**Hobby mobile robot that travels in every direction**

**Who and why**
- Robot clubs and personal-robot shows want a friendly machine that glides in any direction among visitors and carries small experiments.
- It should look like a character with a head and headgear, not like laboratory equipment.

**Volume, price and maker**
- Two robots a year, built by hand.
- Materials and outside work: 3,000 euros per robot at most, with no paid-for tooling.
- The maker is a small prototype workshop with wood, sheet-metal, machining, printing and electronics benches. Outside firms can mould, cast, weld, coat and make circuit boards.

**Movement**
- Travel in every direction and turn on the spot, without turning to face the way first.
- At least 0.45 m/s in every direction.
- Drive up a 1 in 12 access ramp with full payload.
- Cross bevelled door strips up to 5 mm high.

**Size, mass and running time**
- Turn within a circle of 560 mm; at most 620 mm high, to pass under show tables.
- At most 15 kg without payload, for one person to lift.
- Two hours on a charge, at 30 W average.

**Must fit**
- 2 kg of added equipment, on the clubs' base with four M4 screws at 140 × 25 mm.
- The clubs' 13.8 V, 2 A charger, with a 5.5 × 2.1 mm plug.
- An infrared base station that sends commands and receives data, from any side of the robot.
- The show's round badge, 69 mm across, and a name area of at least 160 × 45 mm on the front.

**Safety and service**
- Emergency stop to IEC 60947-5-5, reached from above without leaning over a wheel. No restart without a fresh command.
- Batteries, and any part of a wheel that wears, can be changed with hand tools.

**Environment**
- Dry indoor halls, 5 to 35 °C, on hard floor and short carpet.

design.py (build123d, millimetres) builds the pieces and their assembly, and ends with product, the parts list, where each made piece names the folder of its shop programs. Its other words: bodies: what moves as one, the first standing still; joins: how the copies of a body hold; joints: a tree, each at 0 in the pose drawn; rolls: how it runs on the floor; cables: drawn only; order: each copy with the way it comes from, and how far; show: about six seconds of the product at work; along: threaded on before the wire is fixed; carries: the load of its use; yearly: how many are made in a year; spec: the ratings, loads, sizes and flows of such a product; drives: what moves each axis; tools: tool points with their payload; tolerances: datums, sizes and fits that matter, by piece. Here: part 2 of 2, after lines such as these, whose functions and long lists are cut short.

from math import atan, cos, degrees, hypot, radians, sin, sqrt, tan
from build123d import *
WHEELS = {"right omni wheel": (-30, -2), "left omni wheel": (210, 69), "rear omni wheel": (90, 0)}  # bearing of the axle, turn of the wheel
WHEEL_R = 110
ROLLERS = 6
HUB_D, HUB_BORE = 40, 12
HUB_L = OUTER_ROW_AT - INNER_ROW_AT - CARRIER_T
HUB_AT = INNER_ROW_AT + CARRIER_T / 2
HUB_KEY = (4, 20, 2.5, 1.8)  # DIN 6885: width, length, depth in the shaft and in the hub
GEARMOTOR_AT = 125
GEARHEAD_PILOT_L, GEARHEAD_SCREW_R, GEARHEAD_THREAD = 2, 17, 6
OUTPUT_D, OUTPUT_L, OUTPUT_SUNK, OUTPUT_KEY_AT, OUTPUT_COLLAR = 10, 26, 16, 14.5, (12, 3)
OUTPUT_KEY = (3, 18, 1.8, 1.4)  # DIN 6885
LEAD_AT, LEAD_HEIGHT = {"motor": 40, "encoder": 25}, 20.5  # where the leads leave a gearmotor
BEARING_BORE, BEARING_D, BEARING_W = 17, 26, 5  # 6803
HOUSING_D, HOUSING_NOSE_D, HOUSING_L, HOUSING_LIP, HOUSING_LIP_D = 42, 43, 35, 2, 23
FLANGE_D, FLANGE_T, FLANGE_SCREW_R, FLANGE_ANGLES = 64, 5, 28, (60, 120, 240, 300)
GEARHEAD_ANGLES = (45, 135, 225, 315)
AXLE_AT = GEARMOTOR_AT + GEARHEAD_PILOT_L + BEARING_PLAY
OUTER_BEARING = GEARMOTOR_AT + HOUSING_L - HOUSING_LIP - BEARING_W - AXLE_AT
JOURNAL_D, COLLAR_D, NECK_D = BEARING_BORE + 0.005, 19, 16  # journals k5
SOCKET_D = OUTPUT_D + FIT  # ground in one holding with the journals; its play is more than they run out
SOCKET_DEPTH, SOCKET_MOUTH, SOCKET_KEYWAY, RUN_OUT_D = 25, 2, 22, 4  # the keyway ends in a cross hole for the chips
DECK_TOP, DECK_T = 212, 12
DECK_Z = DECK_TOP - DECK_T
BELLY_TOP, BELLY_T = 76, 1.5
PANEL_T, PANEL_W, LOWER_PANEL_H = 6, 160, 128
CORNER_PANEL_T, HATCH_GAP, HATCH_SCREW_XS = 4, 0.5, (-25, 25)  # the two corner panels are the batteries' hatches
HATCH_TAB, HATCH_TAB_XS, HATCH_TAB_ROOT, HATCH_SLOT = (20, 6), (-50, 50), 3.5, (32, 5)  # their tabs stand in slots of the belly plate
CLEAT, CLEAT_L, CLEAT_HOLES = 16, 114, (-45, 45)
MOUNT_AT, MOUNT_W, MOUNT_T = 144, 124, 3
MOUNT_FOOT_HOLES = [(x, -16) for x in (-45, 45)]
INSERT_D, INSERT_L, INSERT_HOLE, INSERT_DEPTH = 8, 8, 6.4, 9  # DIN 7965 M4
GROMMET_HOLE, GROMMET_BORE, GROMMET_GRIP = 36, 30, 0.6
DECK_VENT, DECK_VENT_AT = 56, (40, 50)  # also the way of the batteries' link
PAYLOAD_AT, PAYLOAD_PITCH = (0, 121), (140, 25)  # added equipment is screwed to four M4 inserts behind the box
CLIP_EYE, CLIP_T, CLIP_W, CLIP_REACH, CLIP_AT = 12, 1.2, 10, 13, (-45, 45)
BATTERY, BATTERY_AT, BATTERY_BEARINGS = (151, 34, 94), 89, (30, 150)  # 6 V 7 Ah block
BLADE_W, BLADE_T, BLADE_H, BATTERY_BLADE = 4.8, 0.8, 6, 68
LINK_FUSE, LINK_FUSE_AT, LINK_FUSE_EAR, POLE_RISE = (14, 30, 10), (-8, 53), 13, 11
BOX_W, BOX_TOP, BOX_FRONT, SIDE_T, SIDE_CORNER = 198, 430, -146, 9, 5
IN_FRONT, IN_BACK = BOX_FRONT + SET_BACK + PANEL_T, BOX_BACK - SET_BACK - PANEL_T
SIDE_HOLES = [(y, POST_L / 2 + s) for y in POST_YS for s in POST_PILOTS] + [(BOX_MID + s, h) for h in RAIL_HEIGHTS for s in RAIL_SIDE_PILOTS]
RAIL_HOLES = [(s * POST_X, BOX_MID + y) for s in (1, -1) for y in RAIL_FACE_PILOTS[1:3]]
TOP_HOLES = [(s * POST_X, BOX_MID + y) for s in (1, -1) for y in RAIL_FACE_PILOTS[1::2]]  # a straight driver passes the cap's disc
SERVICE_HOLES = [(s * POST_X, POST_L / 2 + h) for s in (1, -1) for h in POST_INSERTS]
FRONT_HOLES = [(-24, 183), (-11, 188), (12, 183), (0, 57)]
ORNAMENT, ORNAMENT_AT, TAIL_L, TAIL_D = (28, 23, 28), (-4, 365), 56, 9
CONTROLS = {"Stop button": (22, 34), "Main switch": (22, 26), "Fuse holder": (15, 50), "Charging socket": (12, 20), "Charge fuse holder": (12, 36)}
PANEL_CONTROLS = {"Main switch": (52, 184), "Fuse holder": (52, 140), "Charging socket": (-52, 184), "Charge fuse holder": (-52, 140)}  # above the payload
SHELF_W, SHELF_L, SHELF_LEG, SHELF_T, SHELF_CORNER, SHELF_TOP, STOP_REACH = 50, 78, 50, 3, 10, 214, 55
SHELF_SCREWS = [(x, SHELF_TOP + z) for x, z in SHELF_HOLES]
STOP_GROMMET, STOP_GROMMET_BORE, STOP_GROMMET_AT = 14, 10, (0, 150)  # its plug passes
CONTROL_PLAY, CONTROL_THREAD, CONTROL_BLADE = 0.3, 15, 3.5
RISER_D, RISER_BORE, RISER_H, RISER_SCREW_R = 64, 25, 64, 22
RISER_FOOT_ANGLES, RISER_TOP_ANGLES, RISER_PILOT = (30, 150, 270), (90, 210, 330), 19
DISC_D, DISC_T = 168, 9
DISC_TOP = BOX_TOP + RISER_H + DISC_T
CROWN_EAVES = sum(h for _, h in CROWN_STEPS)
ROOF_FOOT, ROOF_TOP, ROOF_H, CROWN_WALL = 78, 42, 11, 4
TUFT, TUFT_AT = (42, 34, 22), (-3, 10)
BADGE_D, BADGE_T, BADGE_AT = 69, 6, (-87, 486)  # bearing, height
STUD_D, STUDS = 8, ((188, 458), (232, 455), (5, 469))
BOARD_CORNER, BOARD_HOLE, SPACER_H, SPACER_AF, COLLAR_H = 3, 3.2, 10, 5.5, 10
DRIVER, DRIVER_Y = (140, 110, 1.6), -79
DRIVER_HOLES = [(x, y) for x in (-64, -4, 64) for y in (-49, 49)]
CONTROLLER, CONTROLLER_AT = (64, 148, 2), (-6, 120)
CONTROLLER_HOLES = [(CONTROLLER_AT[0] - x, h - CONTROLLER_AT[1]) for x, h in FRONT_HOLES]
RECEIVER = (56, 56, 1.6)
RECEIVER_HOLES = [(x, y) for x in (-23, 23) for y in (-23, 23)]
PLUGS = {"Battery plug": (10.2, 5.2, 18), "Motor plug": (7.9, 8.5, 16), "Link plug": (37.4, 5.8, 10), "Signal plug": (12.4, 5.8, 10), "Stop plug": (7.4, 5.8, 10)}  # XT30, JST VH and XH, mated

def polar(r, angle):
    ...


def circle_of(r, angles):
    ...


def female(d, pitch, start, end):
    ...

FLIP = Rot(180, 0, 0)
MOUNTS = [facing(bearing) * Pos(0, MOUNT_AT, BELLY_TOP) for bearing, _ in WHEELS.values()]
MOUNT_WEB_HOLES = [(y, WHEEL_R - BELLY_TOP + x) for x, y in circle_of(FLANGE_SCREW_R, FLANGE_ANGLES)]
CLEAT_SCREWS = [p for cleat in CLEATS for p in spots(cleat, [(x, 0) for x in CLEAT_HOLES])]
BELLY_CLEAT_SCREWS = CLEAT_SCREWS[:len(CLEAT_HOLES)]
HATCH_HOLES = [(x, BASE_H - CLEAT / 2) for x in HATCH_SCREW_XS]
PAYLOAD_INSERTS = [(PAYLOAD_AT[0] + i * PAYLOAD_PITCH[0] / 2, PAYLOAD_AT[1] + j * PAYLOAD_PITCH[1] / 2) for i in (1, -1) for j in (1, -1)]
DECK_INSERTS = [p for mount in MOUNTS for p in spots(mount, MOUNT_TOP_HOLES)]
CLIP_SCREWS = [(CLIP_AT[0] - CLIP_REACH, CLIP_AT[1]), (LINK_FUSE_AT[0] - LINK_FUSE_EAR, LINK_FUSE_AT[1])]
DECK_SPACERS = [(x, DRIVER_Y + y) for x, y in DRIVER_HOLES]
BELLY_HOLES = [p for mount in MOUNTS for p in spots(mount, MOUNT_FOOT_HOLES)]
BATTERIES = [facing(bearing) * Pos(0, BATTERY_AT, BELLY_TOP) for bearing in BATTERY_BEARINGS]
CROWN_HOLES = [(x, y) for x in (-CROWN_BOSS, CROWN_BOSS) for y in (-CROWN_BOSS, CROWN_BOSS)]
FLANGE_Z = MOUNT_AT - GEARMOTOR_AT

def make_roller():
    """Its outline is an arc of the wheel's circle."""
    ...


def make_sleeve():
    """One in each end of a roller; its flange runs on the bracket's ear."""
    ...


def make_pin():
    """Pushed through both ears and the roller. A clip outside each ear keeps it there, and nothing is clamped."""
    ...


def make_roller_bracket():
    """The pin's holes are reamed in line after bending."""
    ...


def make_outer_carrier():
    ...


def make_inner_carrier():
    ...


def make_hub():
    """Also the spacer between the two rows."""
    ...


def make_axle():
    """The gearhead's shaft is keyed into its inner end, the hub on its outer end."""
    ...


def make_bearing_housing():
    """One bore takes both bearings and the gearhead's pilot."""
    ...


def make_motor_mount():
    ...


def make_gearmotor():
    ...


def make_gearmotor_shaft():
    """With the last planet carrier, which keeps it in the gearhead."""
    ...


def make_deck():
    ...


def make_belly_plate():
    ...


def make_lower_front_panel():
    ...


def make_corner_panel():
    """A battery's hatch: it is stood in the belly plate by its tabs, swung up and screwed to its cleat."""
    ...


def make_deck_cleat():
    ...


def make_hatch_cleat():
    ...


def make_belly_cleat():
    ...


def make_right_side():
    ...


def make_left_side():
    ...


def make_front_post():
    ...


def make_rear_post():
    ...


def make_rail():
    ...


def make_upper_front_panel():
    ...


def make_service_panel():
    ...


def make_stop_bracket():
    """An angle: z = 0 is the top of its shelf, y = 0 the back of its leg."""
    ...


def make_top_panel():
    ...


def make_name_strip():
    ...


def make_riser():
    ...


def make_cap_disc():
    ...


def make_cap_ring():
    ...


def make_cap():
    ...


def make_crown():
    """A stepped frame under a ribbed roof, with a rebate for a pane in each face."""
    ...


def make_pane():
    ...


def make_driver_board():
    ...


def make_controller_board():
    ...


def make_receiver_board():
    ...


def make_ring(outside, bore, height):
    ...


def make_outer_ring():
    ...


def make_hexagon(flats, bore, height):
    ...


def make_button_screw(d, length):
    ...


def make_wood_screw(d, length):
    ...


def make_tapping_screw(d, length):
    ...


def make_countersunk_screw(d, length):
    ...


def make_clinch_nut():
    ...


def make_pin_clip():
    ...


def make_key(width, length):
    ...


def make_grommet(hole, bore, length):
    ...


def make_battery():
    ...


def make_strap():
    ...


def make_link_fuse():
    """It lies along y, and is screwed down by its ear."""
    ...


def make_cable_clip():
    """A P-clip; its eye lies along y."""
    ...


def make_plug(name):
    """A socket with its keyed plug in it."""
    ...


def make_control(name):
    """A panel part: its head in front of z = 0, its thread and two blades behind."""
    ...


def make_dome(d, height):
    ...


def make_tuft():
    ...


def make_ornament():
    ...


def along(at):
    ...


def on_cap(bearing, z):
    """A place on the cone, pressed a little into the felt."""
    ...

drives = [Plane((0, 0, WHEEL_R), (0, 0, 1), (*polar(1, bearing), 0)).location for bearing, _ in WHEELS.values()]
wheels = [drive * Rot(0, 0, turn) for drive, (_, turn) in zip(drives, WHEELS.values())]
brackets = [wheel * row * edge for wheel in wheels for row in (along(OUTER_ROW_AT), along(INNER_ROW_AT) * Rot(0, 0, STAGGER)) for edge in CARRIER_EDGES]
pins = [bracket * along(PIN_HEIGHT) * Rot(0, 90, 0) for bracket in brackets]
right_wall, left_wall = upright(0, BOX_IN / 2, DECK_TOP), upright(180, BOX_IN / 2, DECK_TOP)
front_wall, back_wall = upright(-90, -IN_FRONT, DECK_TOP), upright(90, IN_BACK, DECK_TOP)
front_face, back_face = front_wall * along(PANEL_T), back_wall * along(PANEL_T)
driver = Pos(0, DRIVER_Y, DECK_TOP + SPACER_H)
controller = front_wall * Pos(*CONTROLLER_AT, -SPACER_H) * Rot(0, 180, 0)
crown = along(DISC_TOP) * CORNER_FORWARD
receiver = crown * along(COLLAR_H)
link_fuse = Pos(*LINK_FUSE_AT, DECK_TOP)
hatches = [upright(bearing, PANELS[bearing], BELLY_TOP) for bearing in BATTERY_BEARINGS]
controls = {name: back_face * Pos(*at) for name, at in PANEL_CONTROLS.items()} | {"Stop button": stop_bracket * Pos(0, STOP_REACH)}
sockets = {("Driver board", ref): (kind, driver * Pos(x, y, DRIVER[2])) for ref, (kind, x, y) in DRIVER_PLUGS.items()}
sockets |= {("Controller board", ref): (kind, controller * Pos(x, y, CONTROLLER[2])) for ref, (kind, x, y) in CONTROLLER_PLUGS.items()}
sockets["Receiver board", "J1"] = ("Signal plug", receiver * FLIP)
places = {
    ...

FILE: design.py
    "Gearmotor key": [wheel * Pos(OUTPUT_D / 2 - OUTPUT_KEY[2], 0, GEARMOTOR_AT + OUTPUT_KEY_AT) for wheel in wheels],
    "Bearing inner ring": [wheel * along(AXLE_AT + z) for wheel in wheels for z in (0, OUTER_BEARING)],
    "Bearing outer ring": [drive * along(AXLE_AT + z) for drive in drives for z in (0, OUTER_BEARING)],
    "Gearmotor screw, thread lock": [drive * Pos(*p, GEARMOTOR_AT + HOUSING_L) for drive in drives for p in circle_of(GEARHEAD_SCREW_R, GEARHEAD_ANGLES)],
    "Flange screw, thread lock": [drive * Pos(*p, MOUNT_AT + FLANGE_T) for drive in drives for p in circle_of(FLANGE_SCREW_R, FLANGE_ANGLES)],
    "Clinch nut": [mount * p for mount in MOUNTS for p in [*(Pos(x, -MOUNT_T, z) * Rot(90, 0, 0) for x, z in MOUNT_WEB_HOLES), *(Pos(*h, MOUNT_T) for h in MOUNT_FOOT_HOLES)]]
    + [back_face * Pos(*p, SHELF_T) for p in SHELF_SCREWS],
    "Insert": [Pos(*p, DECK_Z + INSERT_L) * FLIP for p in DECK_INSERTS] + [back_wall * Pos(*p, -INSERT_L) for p in SERVICE_HOLES]
    + [hatch * Pos(*p, -INSERT_L) for hatch in hatches for p in HATCH_HOLES] + [Pos(*p, DECK_TOP - INSERT_L) for p in PAYLOAD_INSERTS],
    "Mount screw, thread lock": [Pos(*p, DECK_Z - MOUNT_T) * FLIP for p in DECK_INSERTS],
    "Belly screw, thread lock": [Pos(*p, BELLY_TOP - BELLY_T) * FLIP for p in BELLY_HOLES],
    "Service screw": [back_face * Pos(*p) for p in SERVICE_HOLES],
    "Hatch screw": [hatch * Pos(*p, CORNER_PANEL_T) for hatch in hatches for p in HATCH_HOLES],
    "Stop bracket screw": [back_wall * Pos(*p) * FLIP for p in SHELF_SCREWS],
    "Belly cleat screw": [Pos(*p, BELLY_TOP - BELLY_T) * FLIP for p in BELLY_CLEAT_SCREWS],
    "Deck cleat screw": [Pos(*p, DECK_Z - CLEAT) * FLIP for p in CLEAT_SCREWS],
    "Deck screw": [Pos(*p, DECK_Z) * FLIP for p in RAIL_HOLES],
    "Side screw": [wall * Pos(s * y, h, SIDE_T) for wall, s in ((right_wall, 1), (left_wall, -1)) for y, h in SIDE_HOLES],
    "Top screw": [Pos(*p, BOX_TOP) for p in TOP_HOLES],
    "Riser screw": [Pos(*p, BOX_TOP - SIDE_T) * FLIP for p in circle_of(RISER_SCREW_R, RISER_FOOT_ANGLES)],
    "Disc screw": [Pos(*p, DISC_TOP) for p in circle_of(RISER_SCREW_R, RISER_TOP_ANGLES)],
    "Crown screw": [crown * Pos(*p, -DISC_T) * FLIP for p in CROWN_HOLES],
    "Receiver screw": [receiver * Pos(*p, RECEIVER[2]) for p in RECEIVER_HOLES],
    "Receiver spacer": [crown * Pos(*p) for p in RECEIVER_HOLES],
    "Board spacer": [Pos(*p, DECK_TOP) for p in DECK_SPACERS] + [front_wall * Pos(*p) * FLIP for p in FRONT_HOLES],
    "Board screw": [driver * Pos(*p, DRIVER[2]) for p in DRIVER_HOLES] + [controller * Pos(*p, CONTROLLER[2]) for p in CONTROLLER_HOLES],
    "Spacer screw": [Pos(*p, DECK_Z) * FLIP for p in DECK_SPACERS],
    "Front screw": [front_face * Pos(*p) for p in FRONT_HOLES],
    "Grommet": [along(DECK_TOP)],
    "Stop grommet": [back_face * Pos(*STOP_GROMMET_AT)],
    "Battery": BATTERIES,
    "Battery strap": BATTERIES,
    **{name: [place] for name, place in controls.items()},
    "Ring nut": [controls[name] * along(-wall) * FLIP for name, wall in (("Stop button", SHELF_T), ("Main switch", PANEL_T))],
    "Panel nut": [controls[name] * along(-PANEL_T) * FLIP for name in ("Charge fuse holder", "Charging socket")],
    "Fuse nut": [controls["Fuse holder"] * along(-PANEL_T) * FLIP],
    "Link fuse": [link_fuse],
    "Cable clip": [Pos(*CLIP_AT, DECK_TOP)],
    "Clip screw": [Pos(*p, DECK_TOP + 2 * CLIP_T) for p in CLIP_SCREWS],
    **{name: [place for kind, place in sockets.values() if kind == name] for name in PLUGS},
    "Badge": [on_cap(*BADGE_AT)],
    "Cap stud": [on_cap(*stud) for stud in STUDS],
    "Tuft": [Pos(*TUFT_AT, DISC_TOP + CROWN_EAVES + ROOF_H)],
    "Ornament": [front_face * Pos(ORNAMENT_AT[0], ORNAMENT_AT[1] - DECK_TOP)],
}


def placed(name, piece):
    return [place * piece for place in places[name]]


if __name__ == "__main__":
    assembly = Compound(children=[
        *placed("Deck", make_deck()),  # Deck
        *placed("Belly plate", make_belly_plate()),  # Belly plate
        *placed("Lower front panel", make_lower_front_panel()),  # Lower front panel
        *placed("Corner panel", make_corner_panel()),  # Corner panel
        *placed("Deck cleat", make_deck_cleat()),  # Deck cleat
        *placed("Hatch cleat", make_hatch_cleat()),  # Hatch cleat
        *placed("Belly cleat", make_belly_cleat()),  # Belly cleat
        *placed("Motor mount", make_motor_mount()),  # Motor mount
        *placed("Right side", make_right_side()),  # Right side
        *placed("Left side", make_left_side()),  # Left side
        *placed("Front post", make_front_post()),  # Front post
        *placed("Rear post", make_rear_post()),  # Rear post
        *placed("Rail", make_rail()),  # Rail
        *placed("Upper front panel", make_upper_front_panel()),  # Upper front panel
        *placed("Service panel", make_service_panel()),  # Service panel
        *placed("Stop bracket", make_stop_bracket()),  # Stop bracket
        *placed("Top panel", make_top_panel()),  # Top panel
        *placed("Name strip", make_name_strip()),  # Name strip
        *placed("Riser", make_riser()),  # Riser
        *placed("Cap disc", make_cap_disc()),  # Cap disc
        *placed("Cap ring", make_cap_ring()),  # Cap ring
        *placed("Cap", make_cap()),  # Cap
        *placed("Crown", make_crown()),  # Crown
        *placed("Window pane", make_pane()),  # Window pane
        *placed("Driver board", make_driver_board()),  # Driver board
        *placed("Controller board", make_controller_board()),  # Controller board
        *placed("Receiver board", make_receiver_board()),  # Receiver board
        *placed("Bearing housing", make_bearing_housing()),  # Bearing housing
        *placed("Axle", make_axle()),  # Axle
        *placed("Hub", make_hub()),  # Hub
        *placed("Outer carrier", make_outer_carrier()),  # Outer carrier
        *placed("Inner carrier", make_inner_carrier()),  # Inner carrier
        *placed("Roller bracket", make_roller_bracket()),  # Roller bracket
        *placed("Pin", make_pin()),  # Pin
        *placed("Sleeve", make_sleeve()),  # Sleeve
        *placed("Roller", make_roller()),  # Roller
        *placed("Pin clip", make_pin_clip()),  # Pin clip
        *placed("Bracket screw, thread lock", make_button_screw(4, 8)),  # Bracket screw, thread lock
        *placed("Hub screw, thread lock", make_button_screw(4, 16)),  # Hub screw, thread lock
        *placed("End screw, thread lock", make_button_screw(5, 16)),  # End screw, thread lock
        *placed("Hub key", make_key(*HUB_KEY[:2])),  # Hub key
        *placed("Gearmotor", make_gearmotor()),  # Gearmotor
        *placed("Gearmotor shaft", make_gearmotor_shaft()),  # Gearmotor shaft
        *placed("Gearmotor key", make_key(*OUTPUT_KEY[:2])),  # Gearmotor key
        *placed("Bearing inner ring", make_ring(19.9, BEARING_BORE, BEARING_W)),  # Bearing inner ring
        *placed("Bearing outer ring", make_outer_ring()),  # Bearing outer ring
        *placed("Gearmotor screw, thread lock", make_button_screw(4, 40)),  # Gearmotor screw, thread lock
        *placed("Flange screw, thread lock", make_button_screw(4, 12)),  # Flange screw, thread lock
        *placed("Clinch nut", make_clinch_nut()),  # Clinch nut
        *placed("Insert", make_ring(INSERT_D, 4, INSERT_L)),  # Insert
        *placed("Mount screw, thread lock", make_button_screw(4, 10)),  # Mount screw, thread lock
        *placed("Belly screw, thread lock", make_button_screw(4, 8)),  # Belly screw, thread lock
        *placed("Service screw", make_button_screw(4, 12)),  # Service screw
        *placed("Hatch screw", make_button_screw(4, 12)),  # Hatch screw
        *placed("Stop bracket screw", make_button_screw(4, 12)),  # Stop bracket screw
        *placed("Belly cleat screw", make_tapping_screw(3.5, 13)),  # Belly cleat screw
        *placed("Deck cleat screw", make_wood_screw(3.5, 25)),  # Deck cleat screw
        *placed("Deck screw", make_wood_screw(3.5, 25)),  # Deck screw
        *placed("Side screw", make_wood_screw(3.5, 20)),  # Side screw
        *placed("Top screw", make_wood_screw(3.5, 20)),  # Top screw
        *placed("Riser screw", make_tapping_screw(3.5, 25)),  # Riser screw
        *placed("Disc screw", make_wood_screw(3.5, 25)),  # Disc screw
        *placed("Crown screw", make_tapping_screw(2.9, 16)),  # Crown screw
        *placed("Receiver screw", make_tapping_screw(2.9, 19)),  # Receiver screw
        *placed("Receiver spacer", make_ring(6, BOARD_HOLE, COLLAR_H)),  # Receiver spacer
        *placed("Board spacer", make_hexagon(SPACER_AF, 3, SPACER_H)),  # Board spacer
        *placed("Board screw", make_button_screw(3, 6)),  # Board screw
        *placed("Spacer screw", make_countersunk_screw(3, 16)),  # Spacer screw
        *placed("Front screw", make_button_screw(3, 10)),  # Front screw
        *placed("Grommet", make_grommet(GROMMET_HOLE, GROMMET_BORE, DECK_T)),  # Grommet
        *placed("Stop grommet", make_grommet(STOP_GROMMET, STOP_GROMMET_BORE, PANEL_T)),  # Stop grommet
        *placed("Battery", make_battery()),  # Battery
        *placed("Battery strap", make_strap()),  # Battery strap
        *placed("Stop button", make_control("Stop button")),  # Stop button
        *placed("Main switch", make_control("Main switch")),  # Main switch
        *placed("Fuse holder", make_control("Fuse holder")),  # Fuse holder
        *placed("Charge fuse holder", make_control("Charge fuse holder")),  # Charge fuse holder
        *placed("Fuse nut", make_hexagon(19, 15, 4)),  # Fuse nut
        *placed("Link fuse", make_link_fuse()),  # Link fuse
        *placed("Cable clip", make_cable_clip()),  # Cable clip
        *placed("Clip screw", make_tapping_screw(3.5, 13)),  # Clip screw
        *placed("Charging socket", make_control("Charging socket")),  # Charging socket
        *placed("Ring nut", make_hexagon(27, 22, 5)),  # Ring nut
        *placed("Panel nut", make_hexagon(18, 12, 6)),  # Panel nut
        *placed("Battery plug", make_plug("Battery plug")),  # Battery plug
        *placed("Motor plug", make_plug("Motor plug")),  # Motor plug
        *placed("Link plug", make_plug("Link plug")),  # Link plug
        *placed("Signal plug", make_plug("Signal plug")),  # Signal plug
        *placed("Stop plug", make_plug("Stop plug")),  # Stop plug
        *placed("Badge", make_dome(BADGE_D, BADGE_T)),  # Badge
        *placed("Cap stud", make_dome(STUD_D, 3)),  # Cap stud
        *placed("Tuft", make_tuft()),  # Tuft
        *placed("Ornament", make_ornament()),  # Ornament
    ])


# ---------------------------------------------------------------- product
def copies(name, which=None):
    return [f"{name}-{k + 1}" for k in (range(len(places[name])) if which is None else which)]


def share(name, k, parts=3):
    """The copies of a piece that belong to the k-th of so many like groups."""
    count = len(places[name]) // parts
    return copies(name, range(k * count, (k + 1) * count))


def way(place, local=(0, 0, 1)):
    return [round(v, 6) for v in (place * Pos(*local)).position - place.position]


def put(names, travel, local=(0, 0, 1)):
    """Copies that come in along an axis of their own; those that come the same way share a step."""
    steps = {}
    for copy in names:
        name, _, number = copy.rpartition("-")
        steps.setdefault(tuple(way(places[name][int(number) - 1], local)), []).append(copy)
    return [{"put": some, "from": list(direction), "travel": travel} for direction, some in steps.items()]


def group(name, first, steps, direction, travel):
    return [{"group": name, "steps": [{"put": first}, *steps]}, {"put": [f"@{name}"], "from": list(direction), "travel": travel}]


UP, DOWN = (0, 0, 1), (0, 0, -1)
PER_WHEEL, PER_MOUNT, HATCH_SWING = 2 * ROLLERS, len(MOUNT_WEB_HOLES) + len(MOUNT_FOOT_HOLES), 14
*mount_nuts, shelf_nuts = [copies("Clinch nut")[k * PER_MOUNT:(k + 1) * PER_MOUNT] for k in range(len(MOUNTS) + 1)]
plug_copy = {key: f"{kind}-{[k for k, (other, _) in sockets.items() if other == kind].index(key) + 1}" for key, (kind, _) in sockets.items()}


def board_steps(board, direction):
    steps = [step for (on, ref) in sockets if on == board for step in put([plug_copy[on, ref]], 15)]
    return group(board.lower(), copies(board), steps, direction, 40)


def side_steps(k, side):
    posts = share("Front post", k, 2) + share("Rear post", k, 2)
    inward = way(places[side][0], DOWN)
    steps = [{"put": posts, "from": inward, "travel": 20}, {"put": share("Rail", k, 2), "from": inward, "travel": 20}, *put(share("Side screw", k, 2), 30)]
    return group(side.lower(), copies(side), steps + put(copies("Insert", (14 - 2 * k, 15 - 2 * k)), 12), UP, 30)


def mount_steps(k):
    return group(f"mount {k + 1}", share("Motor mount", k), put(mount_nuts[k], 5), DOWN, 30) + put(share("Mount screw, thread lock", k), 14)


def battery_steps(k):
    """The battery is plugged in outside, slid in over the mounts' feet and strapped down; then its hatch is closed."""
    outward = way(hatches[k])
    hinge = {"at": list((hatches[k] * along(CORNER_PANEL_T)).position), "axis": way(hatches[k], (1, 0, 0)), "angle": HATCH_SWING}
    return [{"put": share("Battery", k, 2), "path": [[0, 0, MOUNT_T + 1], [100 * v for v in outward]]}, {"put": share("Battery strap", k, 2), "in_place": "tied"},
            {"put": share("Corner panel", k, 2), "turn": hinge, "path": [way(hatches[k] * Rot(HATCH_SWING, 0, 0), (0, 2 * HATCH_TAB[1], 0)), [30 * v for v in outward]]}, *put(share("Hatch screw", k, 2), 16)]


def drive_steps(k):
    outward, inward = way(drives[k]), way(drives[k], DOWN)
    rings = list(zip(share("Bearing inner ring", k), share("Bearing outer ring", k)))
    axle = [{"put": list(rings[0]), "from": inward, "travel": 10}, {"put": list(rings[1]), "from": outward, "travel": 65}]
    motor = put(share("Gearmotor key", k), 6, (1, 0, 0))
    steps = [*group(f"axle {k + 1}", share("Axle", k), axle, inward, 90), *group(f"gearmotor {k + 1}", share("Gearmotor", k) + share("Gearmotor shaft", k), motor, inward, 32),
             *put(share("Gearmotor screw, thread lock", k), 45), *put(share("Hub key", k), 8, (1, 0, 0))]
    return group(f"drive {k + 1}", share("Bearing housing", k), steps, outward, 140) + put(share("Flange screw, thread lock", k), 15)


def wheel_steps(k):
    steps = put(share("Outer carrier", k) + share("Inner carrier", k), 10) + put(share("Hub screw, thread lock", k), 20)
    for n in range(k * PER_WHEEL, (k + 1) * PER_WHEEL):
        own = lambda name: share(name, n, len(pins))
        steps += put(own("Roller bracket"), 10) + put(own("Bracket screw, thread lock"), 12)
        steps += group(f"roller {n + 1}", own("Roller"), put(own("Sleeve"), 15), way(brackets[n]), 35) + put(own("Pin"), 80) + put(own("Pin clip"), 10, (-1, 0, 0))
    return group(f"wheel {k + 1}", share("Hub", k), steps, way(drives[k]), 65) + put(share("End screw, thread lock", k), 20)


head_steps = [
    *put(copies("Cap ring"), 10), *put(copies("Riser"), 10, DOWN), *put(copies("Disc screw"), 30), *put(copies("Receiver spacer"), 10), *board_steps("Receiver board", UP), *put(copies("Receiver screw"), 22),
    *put(copies("Crown"), 30), *put(copies("Crown screw"), 20), *put(copies("Window pane"), 6), *put(copies("Top panel"), 10, DOWN), *put(copies("Riser screw"), 30),
]
shelf_steps = [*put(shelf_nuts, 5), *put(["Stop button-1"], 45), *put(["Ring nut-1"], 40)]
service_steps = [
    *put([f"{name}-1" for name in PANEL_CONTROLS], 62), *put(["Ring nut-2", *copies("Panel nut"), *copies("Fuse nut")], 55), *put(copies("Stop grommet"), 10),
    *group("stop shelf", copies("Stop bracket"), shelf_steps, (0, 1, 0), 20), *put(copies("Stop bracket screw"), 16),
]
order = [
    {"put": copies("Deck")}, *put(copies("Insert", [*range(12), *range(20, 24)]), 12), *put(copies("Grommet"), 16), *put(copies("Cable clip") + copies("Link fuse"), 10), *put(copies("Clip screw"), 16),
    *put(copies("Board spacer", range(6)), 10), *put(copies("Spacer screw"), 20), *board_steps("Driver board", UP), *put(copies("Board screw", range(6)), 10),
    *side_steps(0, "Right side"), *side_steps(1, "Left side"), *put(copies("Deck screw"), 30),
    *group("front", copies("Upper front panel"), [*put(copies("Board spacer", range(6, 10)), 10), *put(copies("Front screw"), 14), *board_steps("Controller board", (0, 1, 0)), *put(copies("Board screw", range(6, 10)), 10)], (0, -1, 0), 50),
    *mount_steps(0), *mount_steps(1), *mount_steps(2), *put(copies("Deck cleat"), 20, DOWN),
    *[step for k in range(2) for step in group(f"hatch cleat {k + 1}", share("Hatch cleat", k, 2), put(copies("Insert", (16 + 2 * k, 17 + 2 * k)), 12), DOWN, 20)], *put(copies("Deck cleat screw"), 30),
    *group("lower front", copies("Lower front panel"), put(copies("Belly cleat"), 20, (0, -1, 0)), (0, -1, 0), 40),
    *drive_steps(0), *drive_steps(1), *drive_steps(2),
    *put(copies("Belly plate"), 20, DOWN), *put(copies("Belly screw, thread lock"), 14), *put(copies("Belly cleat screw"), 20),
    *wheel_steps(0), *wheel_steps(1), *wheel_steps(2), *battery_steps(0), *battery_steps(1),
    *group("head", copies("Cap disc"), head_steps, UP, 20), *put(copies("Top screw"), 30),
    *group("service panel", copies("Service panel"), service_steps, (0, 1, 0), 65), *put(copies("Service screw"), 16),
    *put(copies("Cap"), 100), *put(copies("Tuft"), 10), *put(copies("Badge") + copies("Cap stud"), 10), *put(copies("Name strip"), 10), *put(copies("Ornament"), 10),
]

TURNING = ("Gearmotor shaft", "Gearmotor key", "Bearing inner ring", "Axle", "Hub key", "Hub", "Outer carrier", "Inner carrier", "Hub screw, thread lock", "End screw, thread lock", "Roller bracket", "Bracket screw, thread lock", "Pin", "Pin clip")
bodies = {"frame": copies("Deck")}
bodies |= {wheel: [copy for name in TURNING for copy in share(name, k)] for k, wheel in enumerate(WHEELS)}
bodies |= {f"roller {n + 1}": copies("Roller", [n]) + share("Sleeve", n, len(pins)) for n in range(len(pins))}
joints = [{"name": wheel, "type": "hinge", "on": "frame", "moves": wheel, "at": list((drive * along(HUB_AT + HUB_L / 2)).position), "axis": way(drive)} for wheel, drive in zip(WHEELS, drives)]
joints += [{"name": f"roller {n + 1}", "type": "hinge", "on": list(WHEELS)[n // PER_WHEEL], "moves": f"roller {n + 1}", "at": list(pin.position), "axis": way(pin)} for n, pin in enumerate(pins)]


def pairs(first, second, how):
    """Each of the first with its share of the second."""
    return [[copy, second[k * len(second) // len(first)], how] for k, copy in enumerate(first)]


sides = copies("Right side") + copies("Left side")
joins = [
    *pairs(copies("Sleeve"), copies("Roller"), "press"), *pairs(copies("Pin clip"), copies("Pin"), "snap"), *pairs(copies("Bearing inner ring"), copies("Axle"), "press"),
    *pairs(sum(mount_nuts, []), copies("Motor mount"), "press"), *pairs(shelf_nuts, copies("Stop bracket"), "press"),
    ["Grommet-1", "Deck-1", "press"], ["Stop grommet-1", "Service panel-1", "press"],
    *pairs(copies("Deck cleat") + copies("Belly cleat"), copies("Lower front panel"), "glue"),
    *pairs(copies("Front post"), sides, "glue"), *pairs(copies("Rear post"), sides, "glue"), *pairs(copies("Rail"), sides, "glue"),
    *pairs(copies("Front post") + copies("Name strip") + copies("Ornament"), copies("Upper front panel"), "glue"),
    *pairs(copies("Window pane") + copies("Tuft"), copies("Crown"), "glue"), ["Cap ring-1", "Cap disc-1", "glue"],
    ["Cap-1", "Cap ring-1", "glue"],  # hook-and-loop dots, so that it lifts off for the top screws
    *pairs(copies("Badge") + copies("Cap stud"), copies("Cap"), "glue"),  # the badge is pinned through the felt and the studs are sewn on
    *pairs(copies("Battery strap"), copies("Battery"), "tie"), *pairs(copies("Battery strap"), copies("Belly plate"), "tie"),  # each strap is pulled tight and closes on itself
    *[[copy, f"{board}-1", "solder"] for (board, _), copy in plug_copy.items()],  # only the socket is soldered, the plug pulls out of it
]


def cable(d, colour, corners):
    """Straight runs between the corners, bent at 3.2 diameters' radius."""
    corners = [Vector(*c) for c in corners]
    runs = [(b - a).normalized() for a, b in zip(corners, corners[1:])]
    through = [(corners[0], runs[0])]
    for corner, into, out in zip(corners[1:], runs, runs[1:]):
        lead = 3.2 * d * tan(radians(into.get_angle(out)) / 2)
        if lead > 0.5:
            through += [(corner - into * lead, into), (corner + out * lead, out)]
    through.append((corners[-1], runs[-1]))
    return {"d": d, "finish": f"{colour} rubber", "through": [["frame", [round(v, 2) for v in p], [round(v, 4) for v in t]] for p, t in through]}


def at_plug(board, ref, off=0, side=0):
    kind, place = sockets[board, ref]
    return (place * Pos(side, 0, PLUGS[kind][2] + off)).position


def at_blade(name, side, off=0):
    return (controls[name] * Pos(side * CONTROL_BLADE, 0, -CONTROLS[name][1] - BLADE_H - off)).position


def at_pole(k, side, off=0):
    return (BATTERIES[k] * Pos(side * BATTERY_BLADE, 0, BATTERY[2] + BLADE_H + off)).position


def from_gearmotor(bearing, lead, side, leaves, joins_ring, top):
    """Up from a gearmotor, across to its place in the grommet, and up into the box."""
    start, ring = polar(LEAD_AT[lead], bearing), polar(CABLE_RING, bearing + side)
    return [(*start, WHEEL_R + LEAD_HEIGHT), (*start, leaves), (*ring, joins_ring), (*ring, top)]


def from_battery(k, side, top):
    """Round the front bay, with slack to draw the battery out of its hatch, and up through the grommet."""
    pole, ring = at_pole(k, side, POLE_RISE), polar(CABLE_RING, BATTERY_BEARINGS[k])
    return [at_pole(k, side), pole, *[(side * x, y, pole.Z) for x, y in BATTERY_SLACK], (*ring, pole.Z), (*ring, top)]


def to_link_fuse(k, end):
    """From a battery's rear blade, in a loop that lets it out of its hatch, up through the deck's vent to that end of the fuse."""
    side = 1 if k else -1
    pole, holder = at_pole(k, side, POLE_RISE), link_fuse * Pos(0, end * LINK_FUSE[1] / 2, LINK_FUSE[2] / 2)
    loop, vent = (-side * LINK_LOOP[0], LINK_LOOP[1]), (DECK_VENT_AT[0] - 8, DECK_VENT_AT[1] + 8 * end)
    return [at_pole(k, side), pole, (*loop, pole.Z), (*loop, LINK_LOOP[2]), (*vent, LINK_LOOP[2]), (*vent, holder.position.Z), *[(holder * Pos(x, LINK_BEND[1] * end)).position for x in (LINK_BEND[0], 0)], holder.position]


def behind_panel(name, side):
    """From a blade to just inside the service panel; the stop button's leads come in through their grommet."""
    blade = at_blade(name, side)
    if name in PANEL_CONTROLS:
        return [blade, at_blade(name, side, 12)]
    z = DECK_TOP + STOP_GROMMET_AT[1]
    return [blade, (blade.X, blade.Y, z), (side * 2, IN_BACK + 3 * PANEL_T, z), (side * 2, IN_BACK - 30, z)]


def from_panel(name, side, lane):
    """From a blade round a loop that lets the service panel lie on the deck, then forward through the clip."""
    dx, dz = lane
    x, start = CLIP_AT[0] + dx, behind_panel(name, side)
    front, back, middle, low = LOOP_FRONT + 2 * dz, LOOP_BACK + dz, LOOP_Z + dz, DECK_TOP + CLIP_T + CLIP_EYE / 2 + dz
    return [*start, (x, front, Vector(start[-1]).Z), (x, front, middle), (x, back, middle), (x, back, low), (x, CLIP_AT[1], low), (x, CLIP_AT[1] - 22, low)]


def to_plug(run, board, ref, side, rise):
    """Carries a run on: up, across and down into a plug."""
    over = at_plug(board, ref, rise, side)
    return [*run, (*run[-1][:2], over.Z), over, at_plug(board, ref, 0, side)]


def on_panel(start, end, off):
    return [at_blade(*start), *[(blade.X, off, blade.Z) for blade in (at_blade(*start), at_blade(*end))], at_blade(*end)]


# Supply rails and what hangs on them, all:
#   Battery, 12 V, 7 Ah, two 6 V blocks in series, with a 25 A fuse in their link against a short in the leads. Plus runs through the 15 A fuse and
#     the main switch to J1 of the driver board, minus straight to J1; 1.5 mm2, with insulated flag receptacles on all blades.
#   Charging socket, 13.8 V, 2 A at most: through its own 3.15 A fuse, behind the 15 A fuse and ahead of the main switch; 0.5 mm2.
#   Motor rail, 12 V, 7.5 A rated, 15 A peak: from the battery through relay K1, which closes on capacitors that R8 has charged. Three MOSFET bridges feed
#     the left, rear and right motors from J4, J5 and J6, each 2.5 A rated, by a twisted pair of 1 mm2. A motor would stall at about 15 A: a shunt and comparator at its bridge
#     limit it to 5 A, the gearhead's peak torque. In a jam the controller stops after half a second; if it doesn't, the motor's own resettable fuse trips (F2 to F4, 4.7 A).
#   Relay coils, 12 V, 0.14 A: through the stop button on J3 of the driver board, and switched by the controller. The button cuts all drives three times over: K1 opens
#     the rail, K2 to K4 take the motors off their bridges, and the bridges' gates are held off. The controller reads the button, and restarts only on a fresh command. It holds the robot to 0.45 m/s in every direction.
#   Braking: with the button pressed or the main switch off, K2 to K4 short each winding through 1.5 ohm, 4.5 A from full speed. There is no holding brake.
#   Logic, 5 V, 0.15 A: regulator U1, fed ahead of K1 through the 1 A fuse F1, like the coils; by the 14-way link from J2 of the driver board to J1 of the controller.
#   Encoders, left, rear and right: 5 V and two channels on J3, J4 and J5 of the controller.
#   Infrared receivers and emitters in the crown: 5 V, 0.13 A in pulses, data in and data out on J2 of the controller.
CHANNELS = ("left omni wheel", "rear omni wheel", "right omni wheel")
CABLE_RING, PLUG_RISE, BATTERY_SLACK = 10, 22, ((60, -72), (22, -52))
LOOP_FRONT, LOOP_BACK, LOOP_Z, LINK_LOOP, LINK_BEND = -10, 68, 262, (12, 96, 142), (22, 13)
cables = []
for k, wheel in enumerate(CHANNELS):
    motor, encoder = ("Driver board", f"J{4 + k}"), ("Controller board", f"J{3 + k}")
    cables.append(cable(4, "red", [*from_gearmotor(WHEELS[wheel][0], "motor", 20, 160, 170, at_plug(*motor, PLUG_RISE).Z), at_plug(*motor, PLUG_RISE), at_plug(*motor)]))
    cables.append(cable(4, "grey", [*from_gearmotor(WHEELS[wheel][0], "encoder", -20, 140, 158, at_plug(*encoder).Z), at_plug(*encoder, 65), at_plug(*encoder)]))
supply, link_from, link_to = ("Driver board", "J1"), ("Driver board", "J2"), ("Controller board", "J1")
cables += [
    *[cable(3, "blue", to_link_fuse(k, end)) for k, end in enumerate((-1, 1))],
    cable(3, "red", [*from_battery(0, 1, DECK_TOP + 26), *from_panel("Fuse holder", -1, (2, -2))[::-1]]),
    cable(3, "red", on_panel(("Fuse holder", 1), ("Main switch", -1), 18)),
    cable(3, "red", to_plug(from_panel("Main switch", 1, (-2, -2)), *supply, 2.5, 12)),
    cable(3, "black", [*from_battery(1, -1, at_plug(*supply, 30).Z), at_plug(*supply, 30, -2.5), at_plug(*supply, 0, -2.5)]),
    cable(2, "red", on_panel(("Fuse holder", 1), ("Charge fuse holder", 1), 24)),
    cable(2, "red", on_panel(("Charge fuse holder", -1), ("Charging socket", -1), 36)),
    cable(2, "black", to_plug(from_panel("Charging socket", 1, (0, 3.5)), *supply, -2.5, 8)),
    *[cable(1.6, "yellow", to_plug(from_panel("Stop button", s, (-3 * s, 1.5)), "Driver board", "J3", -1.25 * s, 14)) for s in (1, -1)],
    cable(5, "grey", [at_plug(*link_from), at_plug(*link_from, 18), at_plug(*link_from, 18) + (0, 40, 0), at_plug(*link_to, 45), at_plug(*link_to)]),
    cable(4, "grey", [at_plug("Controller board", "J2"), at_plug("Controller board", "J2", 50), (0, 0, at_plug("Controller board", "J2").Z), at_plug("Receiver board", "J1")]),
]


def made(name, material, finish, **more):
    return {name: {"folder": name.lower().replace(" ", "_"), "material": material, "finish": finish, **more}}


def screw(size):
    return {"bought": size, "finish": "zinc steel"}


PAYLOAD_KG = 2
GEARMOTOR = "brushed DC gear motor 42 mm, 12 V 25 W, 66:1, 45 rpm, with 100-line encoder and suppression capacitors"
product = {
    "name": "I omni-wheeled mobile robot",
    "yearly": 2,
    "pieces": {
        **made("Deck", "plywood", "maple"), **made("Lower front panel", "plywood", "oak"), **made("Corner panel", "plywood", "oak"),
        **made("Right side", "plywood", "oak"), **made("Left side", "plywood", "oak"), **made("Top panel", "plywood", "walnut"),
        **made("Upper front panel", "plywood", "walnut"), **made("Service panel", "plywood", "walnut"),
        **made("Deck cleat", "pine", "pine"), **made("Hatch cleat", "pine", "pine"), **made("Belly cleat", "pine", "pine"), **made("Front post", "pine", "pine"), **made("Rear post", "pine", "pine"), **made("Rail", "pine", "pine"),
        **made("Riser", "pine", "black paint"), **made("Cap disc", "plywood", "black paint"), **made("Cap ring", "plywood", "black paint"), **made("Cap", "felt", "black felt"),
        **made("Crown", "PA12", "#c4c4b8 plastic"), **made("Window pane", "acrylic", "black plastic"), **made("Name strip", "card", "#dcdcd2 paint"),

        **made("Belly plate", "aluminium 5052-H32", "aluminium"), **made("Motor mount", "aluminium 5052-H32", "dark grey paint"), **made("Roller bracket", "aluminium 5052-H32", "aluminium"),
        **made("Stop bracket", "aluminium 5052-H32", "yellow paint"),
        **made("Outer carrier", "aluminium 6061-T6", "#77776f paint"), **made("Inner carrier", "aluminium 6061-T6", "#77776f paint"),
        **made("Hub", "aluminium 6061-T6", "aluminium"), **made("Bearing housing", "aluminium 6061-T6", "aluminium"), **made("Axle", "steel C45", "blackened steel"),
        **made("Pin", "stainless steel 303", "stainless steel"), **made("Sleeve", "acetal (POM)", "dark grey plastic"), **made("Roller", "TPU", "#eeeee6 plastic"),
        **made("Driver board", "FR4", "green"), **made("Controller board", "FR4", "green"), **made("Receiver board", "FR4", "green"),
        "Gearmotor": {"bought": GEARMOTOR, "finish": "steel", "grams": 520, "threads": [female(4, 0.7, (*p, 0), (*p, -GEARHEAD_THREAD)) for p in circle_of(GEARHEAD_SCREW_R, GEARHEAD_ANGLES)]},
        "Gearmotor shaft": {"bought": GEARMOTOR, "finish": "steel", "material": "steel C45", "grams": 25},
        "Gearmotor key": {"bought": "parallel key DIN 6885 A 3 x 3 x 18", "finish": "steel", "material": "steel C45"},
        "Hub key": {"bought": "parallel key DIN 6885 A 4 x 4 x 20", "finish": "steel", "material": "steel C45"},
        "Bearing inner ring": {"bought": "BEARING 6803"}, "Bearing outer ring": {"bought": "BEARING 6803"},
        "Pin clip": {"bought": "DIN6799 4", "finish": "blackened steel"}, "Clinch nut": {"bought": "CLINCH M4"}, "Panel nut": {"bought": "ISO4035 M12x1"},
        "Bracket screw, thread lock": screw("ISO7380 M4x8"), "Hub screw, thread lock": screw("ISO7380 M4x16"), "End screw, thread lock": screw("ISO7380 M5x16"),
        "Gearmotor screw, thread lock": screw("ISO7380 M4x40"), "Flange screw, thread lock": screw("ISO7380 M4x12"), "Service screw": screw("ISO7380 M4x12"),
        "Mount screw, thread lock": screw("ISO7380 M4x10"), "Belly screw, thread lock": screw("ISO7380 M4x8"), "Hatch screw": screw("ISO7380 M4x12"), "Stop bracket screw": screw("ISO7380 M4x12"),
        "Board screw": screw("ISO7380 M3x6"), "Front screw": screw("ISO7380 M3x10"), "Spacer screw": screw("ISO10642 M3x16"),
        "Deck cleat screw": {"bought": "WOOD 3.5x25"}, "Deck screw": {"bought": "WOOD 3.5x25"}, "Disc screw": {"bought": "WOOD 3.5x25"},
        "Side screw": {"bought": "WOOD 3.5x20"}, "Top screw": {"bought": "WOOD 3.5x20"},  # a longer tip would break out of the posts and rails
        "Belly cleat screw": {"bought": "TAPPING 3.5x13"}, "Riser screw": {"bought": "TAPPING 3.5x25"}, "Crown screw": {"bought": "TAPPING 2.9x16"}, "Receiver screw": {"bought": "TAPPING 2.9x19"},
        "Insert": {"bought": "screw-in insert for wood DIN 7965 M4 x 8", "finish": "brass", "material": "brass C360",
                   "threads": [female(4, 0.7, (0, 0, INSERT_L), (0, 0, 0)), {"male": True, "d": INSERT_D, "pitch": -2.5, "from": [0, 0, INSERT_L], "to": [0, 0, 0]}]},
        "Board spacer": {"bought": "hexagon spacer M3 x 10", "finish": "brass", "material": "brass C360", "threads": [female(3, 0.5, (0, 0, SPACER_H), (0, 0, 0))]},
        "Receiver spacer": {"bought": "nylon spacer 6 x 3.2 x 10", "finish": "white plastic", "material": "PA6"},
        "Grommet": {"bought": "cable grommet for a 36 mm hole", "finish": "black rubber", "material": "rubber"},
        "Stop grommet": {"bought": "cable grommet for a 14 mm hole", "finish": "black rubber", "material": "rubber"},
        "Battery": {"bought": "sealed lead-acid battery 6 V 7 Ah", "finish": "dark grey plastic", "material": "ABS", "grams": 1100},
        "Battery strap": {"bought": "hook-and-loop webbing strap 25 mm", "finish": "black fabric", "material": "fabric", "grams": 8},
        **{name: {"bought": bought, "finish": finish, "material": "PA6", "grams": grams, "threads": [{"male": True, "d": CONTROLS[name][0], "pitch": 1, "from": [0, 0, 0], "to": [0, 0, -CONTROL_THREAD]}]} for name, bought, finish, grams in (
            ("Stop button", "latching emergency stop button 22 mm, normally closed, 24 V 3 A", "red plastic", 35), ("Main switch", "push-on push-off switch 22 mm, 24 V 20 A", "black plastic", 20),
            ("Fuse holder", "panel fuse holder with ceramic fuse 6.3 x 32, 15 A", "black plastic", 14), ("Charge fuse holder", "panel fuse holder with ceramic fuse 5 x 20, 3.15 A", "black plastic", 8),
            ("Charging socket", "DC socket 5.5 x 2.1, 24 V 5 A", "black plastic", 8))},
        "Ring nut": {"bought": "panel nut M22 x 1", "finish": "black plastic", "material": "PA6", "threads": [female(22, 1, (0, 0, 5), (0, 0, 0))]},
        "Fuse nut": {"bought": "panel nut M15 x 1", "finish": "black plastic", "material": "PA6", "threads": [female(15, 1, (0, 0, 4), (0, 0, 0))]},
        "Link fuse": {"bought": "in-line holder with mounting ear and mini blade fuse 25 A", "finish": "black rubber", "material": "PVC", "grams": 8},
        "Cable clip": {"bought": "nylon P-clip 12 mm", "finish": "white plastic", "material": "PA6"}, "Clip screw": {"bought": "TAPPING 3.5x13"},
        "Battery plug": {"bought": "XT30 connector, socket and plug, 15 A", "finish": "yellow plastic", "material": "PA6", "grams": 3},
        "Motor plug": {"bought": "JST VH connector 2-way, socket and plug, 10 A", "finish": "white plastic", "material": "PA6", "grams": 2},
        "Link plug": {"bought": "JST XH connector 14-way, socket and plug", "finish": "white plastic", "material": "PA6", "grams": 3},
        "Signal plug": {"bought": "JST XH connector 4-way, socket and plug", "finish": "white plastic", "material": "PA6", "grams": 1},
        "Stop plug": {"bought": "JST XH connector 2-way, socket and plug", "finish": "white plastic", "material": "PA6", "grams": 1},
        "Badge": {"bought": "button badge 69 mm, blank", "finish": "white paint", "material": "steel DC01", "grams": 12},
        "Cap stud": {"bought": "sew-on dome stud 8 mm", "finish": "chrome", "material": "brass C260", "grams": 1},
        "Tuft": {"bought": "fake-fur pompon 80 mm, half", "finish": "#a9a697 felt", "material": "felt", "grams": 6},
        "Ornament": {"bought": "stick-on fake-fur pompon with a tail", "finish": "#9c9785 felt", "material": "felt", "grams": 4},
    },
    "bodies": bodies,
    "joins": joins,
    "joints": joints,
    "drives": [{"joint": wheel, "by": share("Gearmotor", k) + share("Gearmotor shaft", k), "rated": 2.5, "peak": 5, "speed": 270, "brake": False} for k, wheel in enumerate(WHEELS)],
    "rolls": {"along": [1, 0, 0], "wheels": [[wheel, *share("Roller", k)] for k, wheel in enumerate(WHEELS)]},  # one way of many: it also travels ahead or aslant, and turns on the spot
    "cables": cables,
    "order": order,
    "show": [{"move": {"roll": 500}, "seconds": 1.6}, {"move": {"roll": -500}, "seconds": 3.2}, {"move": {"roll": 0}, "seconds": 1.6}],
    "tools": [{"on": "Deck-1", "at": [*PAYLOAD_AT, DECK_TOP], "payload_kg": PAYLOAD_KG}],
    "carries": [{"on": ["Deck-1"], "newtons": 10 * PAYLOAD_KG}],
    "tolerances": {
        "Bearing housing": {"general": "ISO 2768-mK", "datums": [[FLANGE_SCREW_R, 0, FLANGE_Z], [BEARING_D / 2, 0, HOUSING_L / 2]], "features": [{"at": [BEARING_D / 2, 0, HOUSING_L / 2], "size": "H7", "ra": 1.6}]},
        "Hub": {"general": "ISO 2768-mK", "datums": [[0, HUB_D / 2 - 2, 0], [0, HUB_BORE / 2, HUB_L / 2]], "features": [{"at": [0, HUB_BORE / 2, HUB_L / 2], "size": "H7"}]},
        "Axle": {"general": "ISO 2768-mK", "datums": [[0, JOURNAL_D / 2 - 1, 0], [0, JOURNAL_D / 2, BEARING_W / 2]],
                 "features": [{"at": [0, SOCKET_D / 2, SOCKET_DEPTH / 2], "size": "H7", "position": 0.01, "ra": 0.8}, *[{"at": [0, JOURNAL_D / 2, z + BEARING_W / 2], "size": "js5", "ra": 0.8} for z in (0, OUTER_BEARING)]]},
    },
    "spec": {"grams": 13600, "volts": 12, "watts": 30, "run_hours": 2},
}
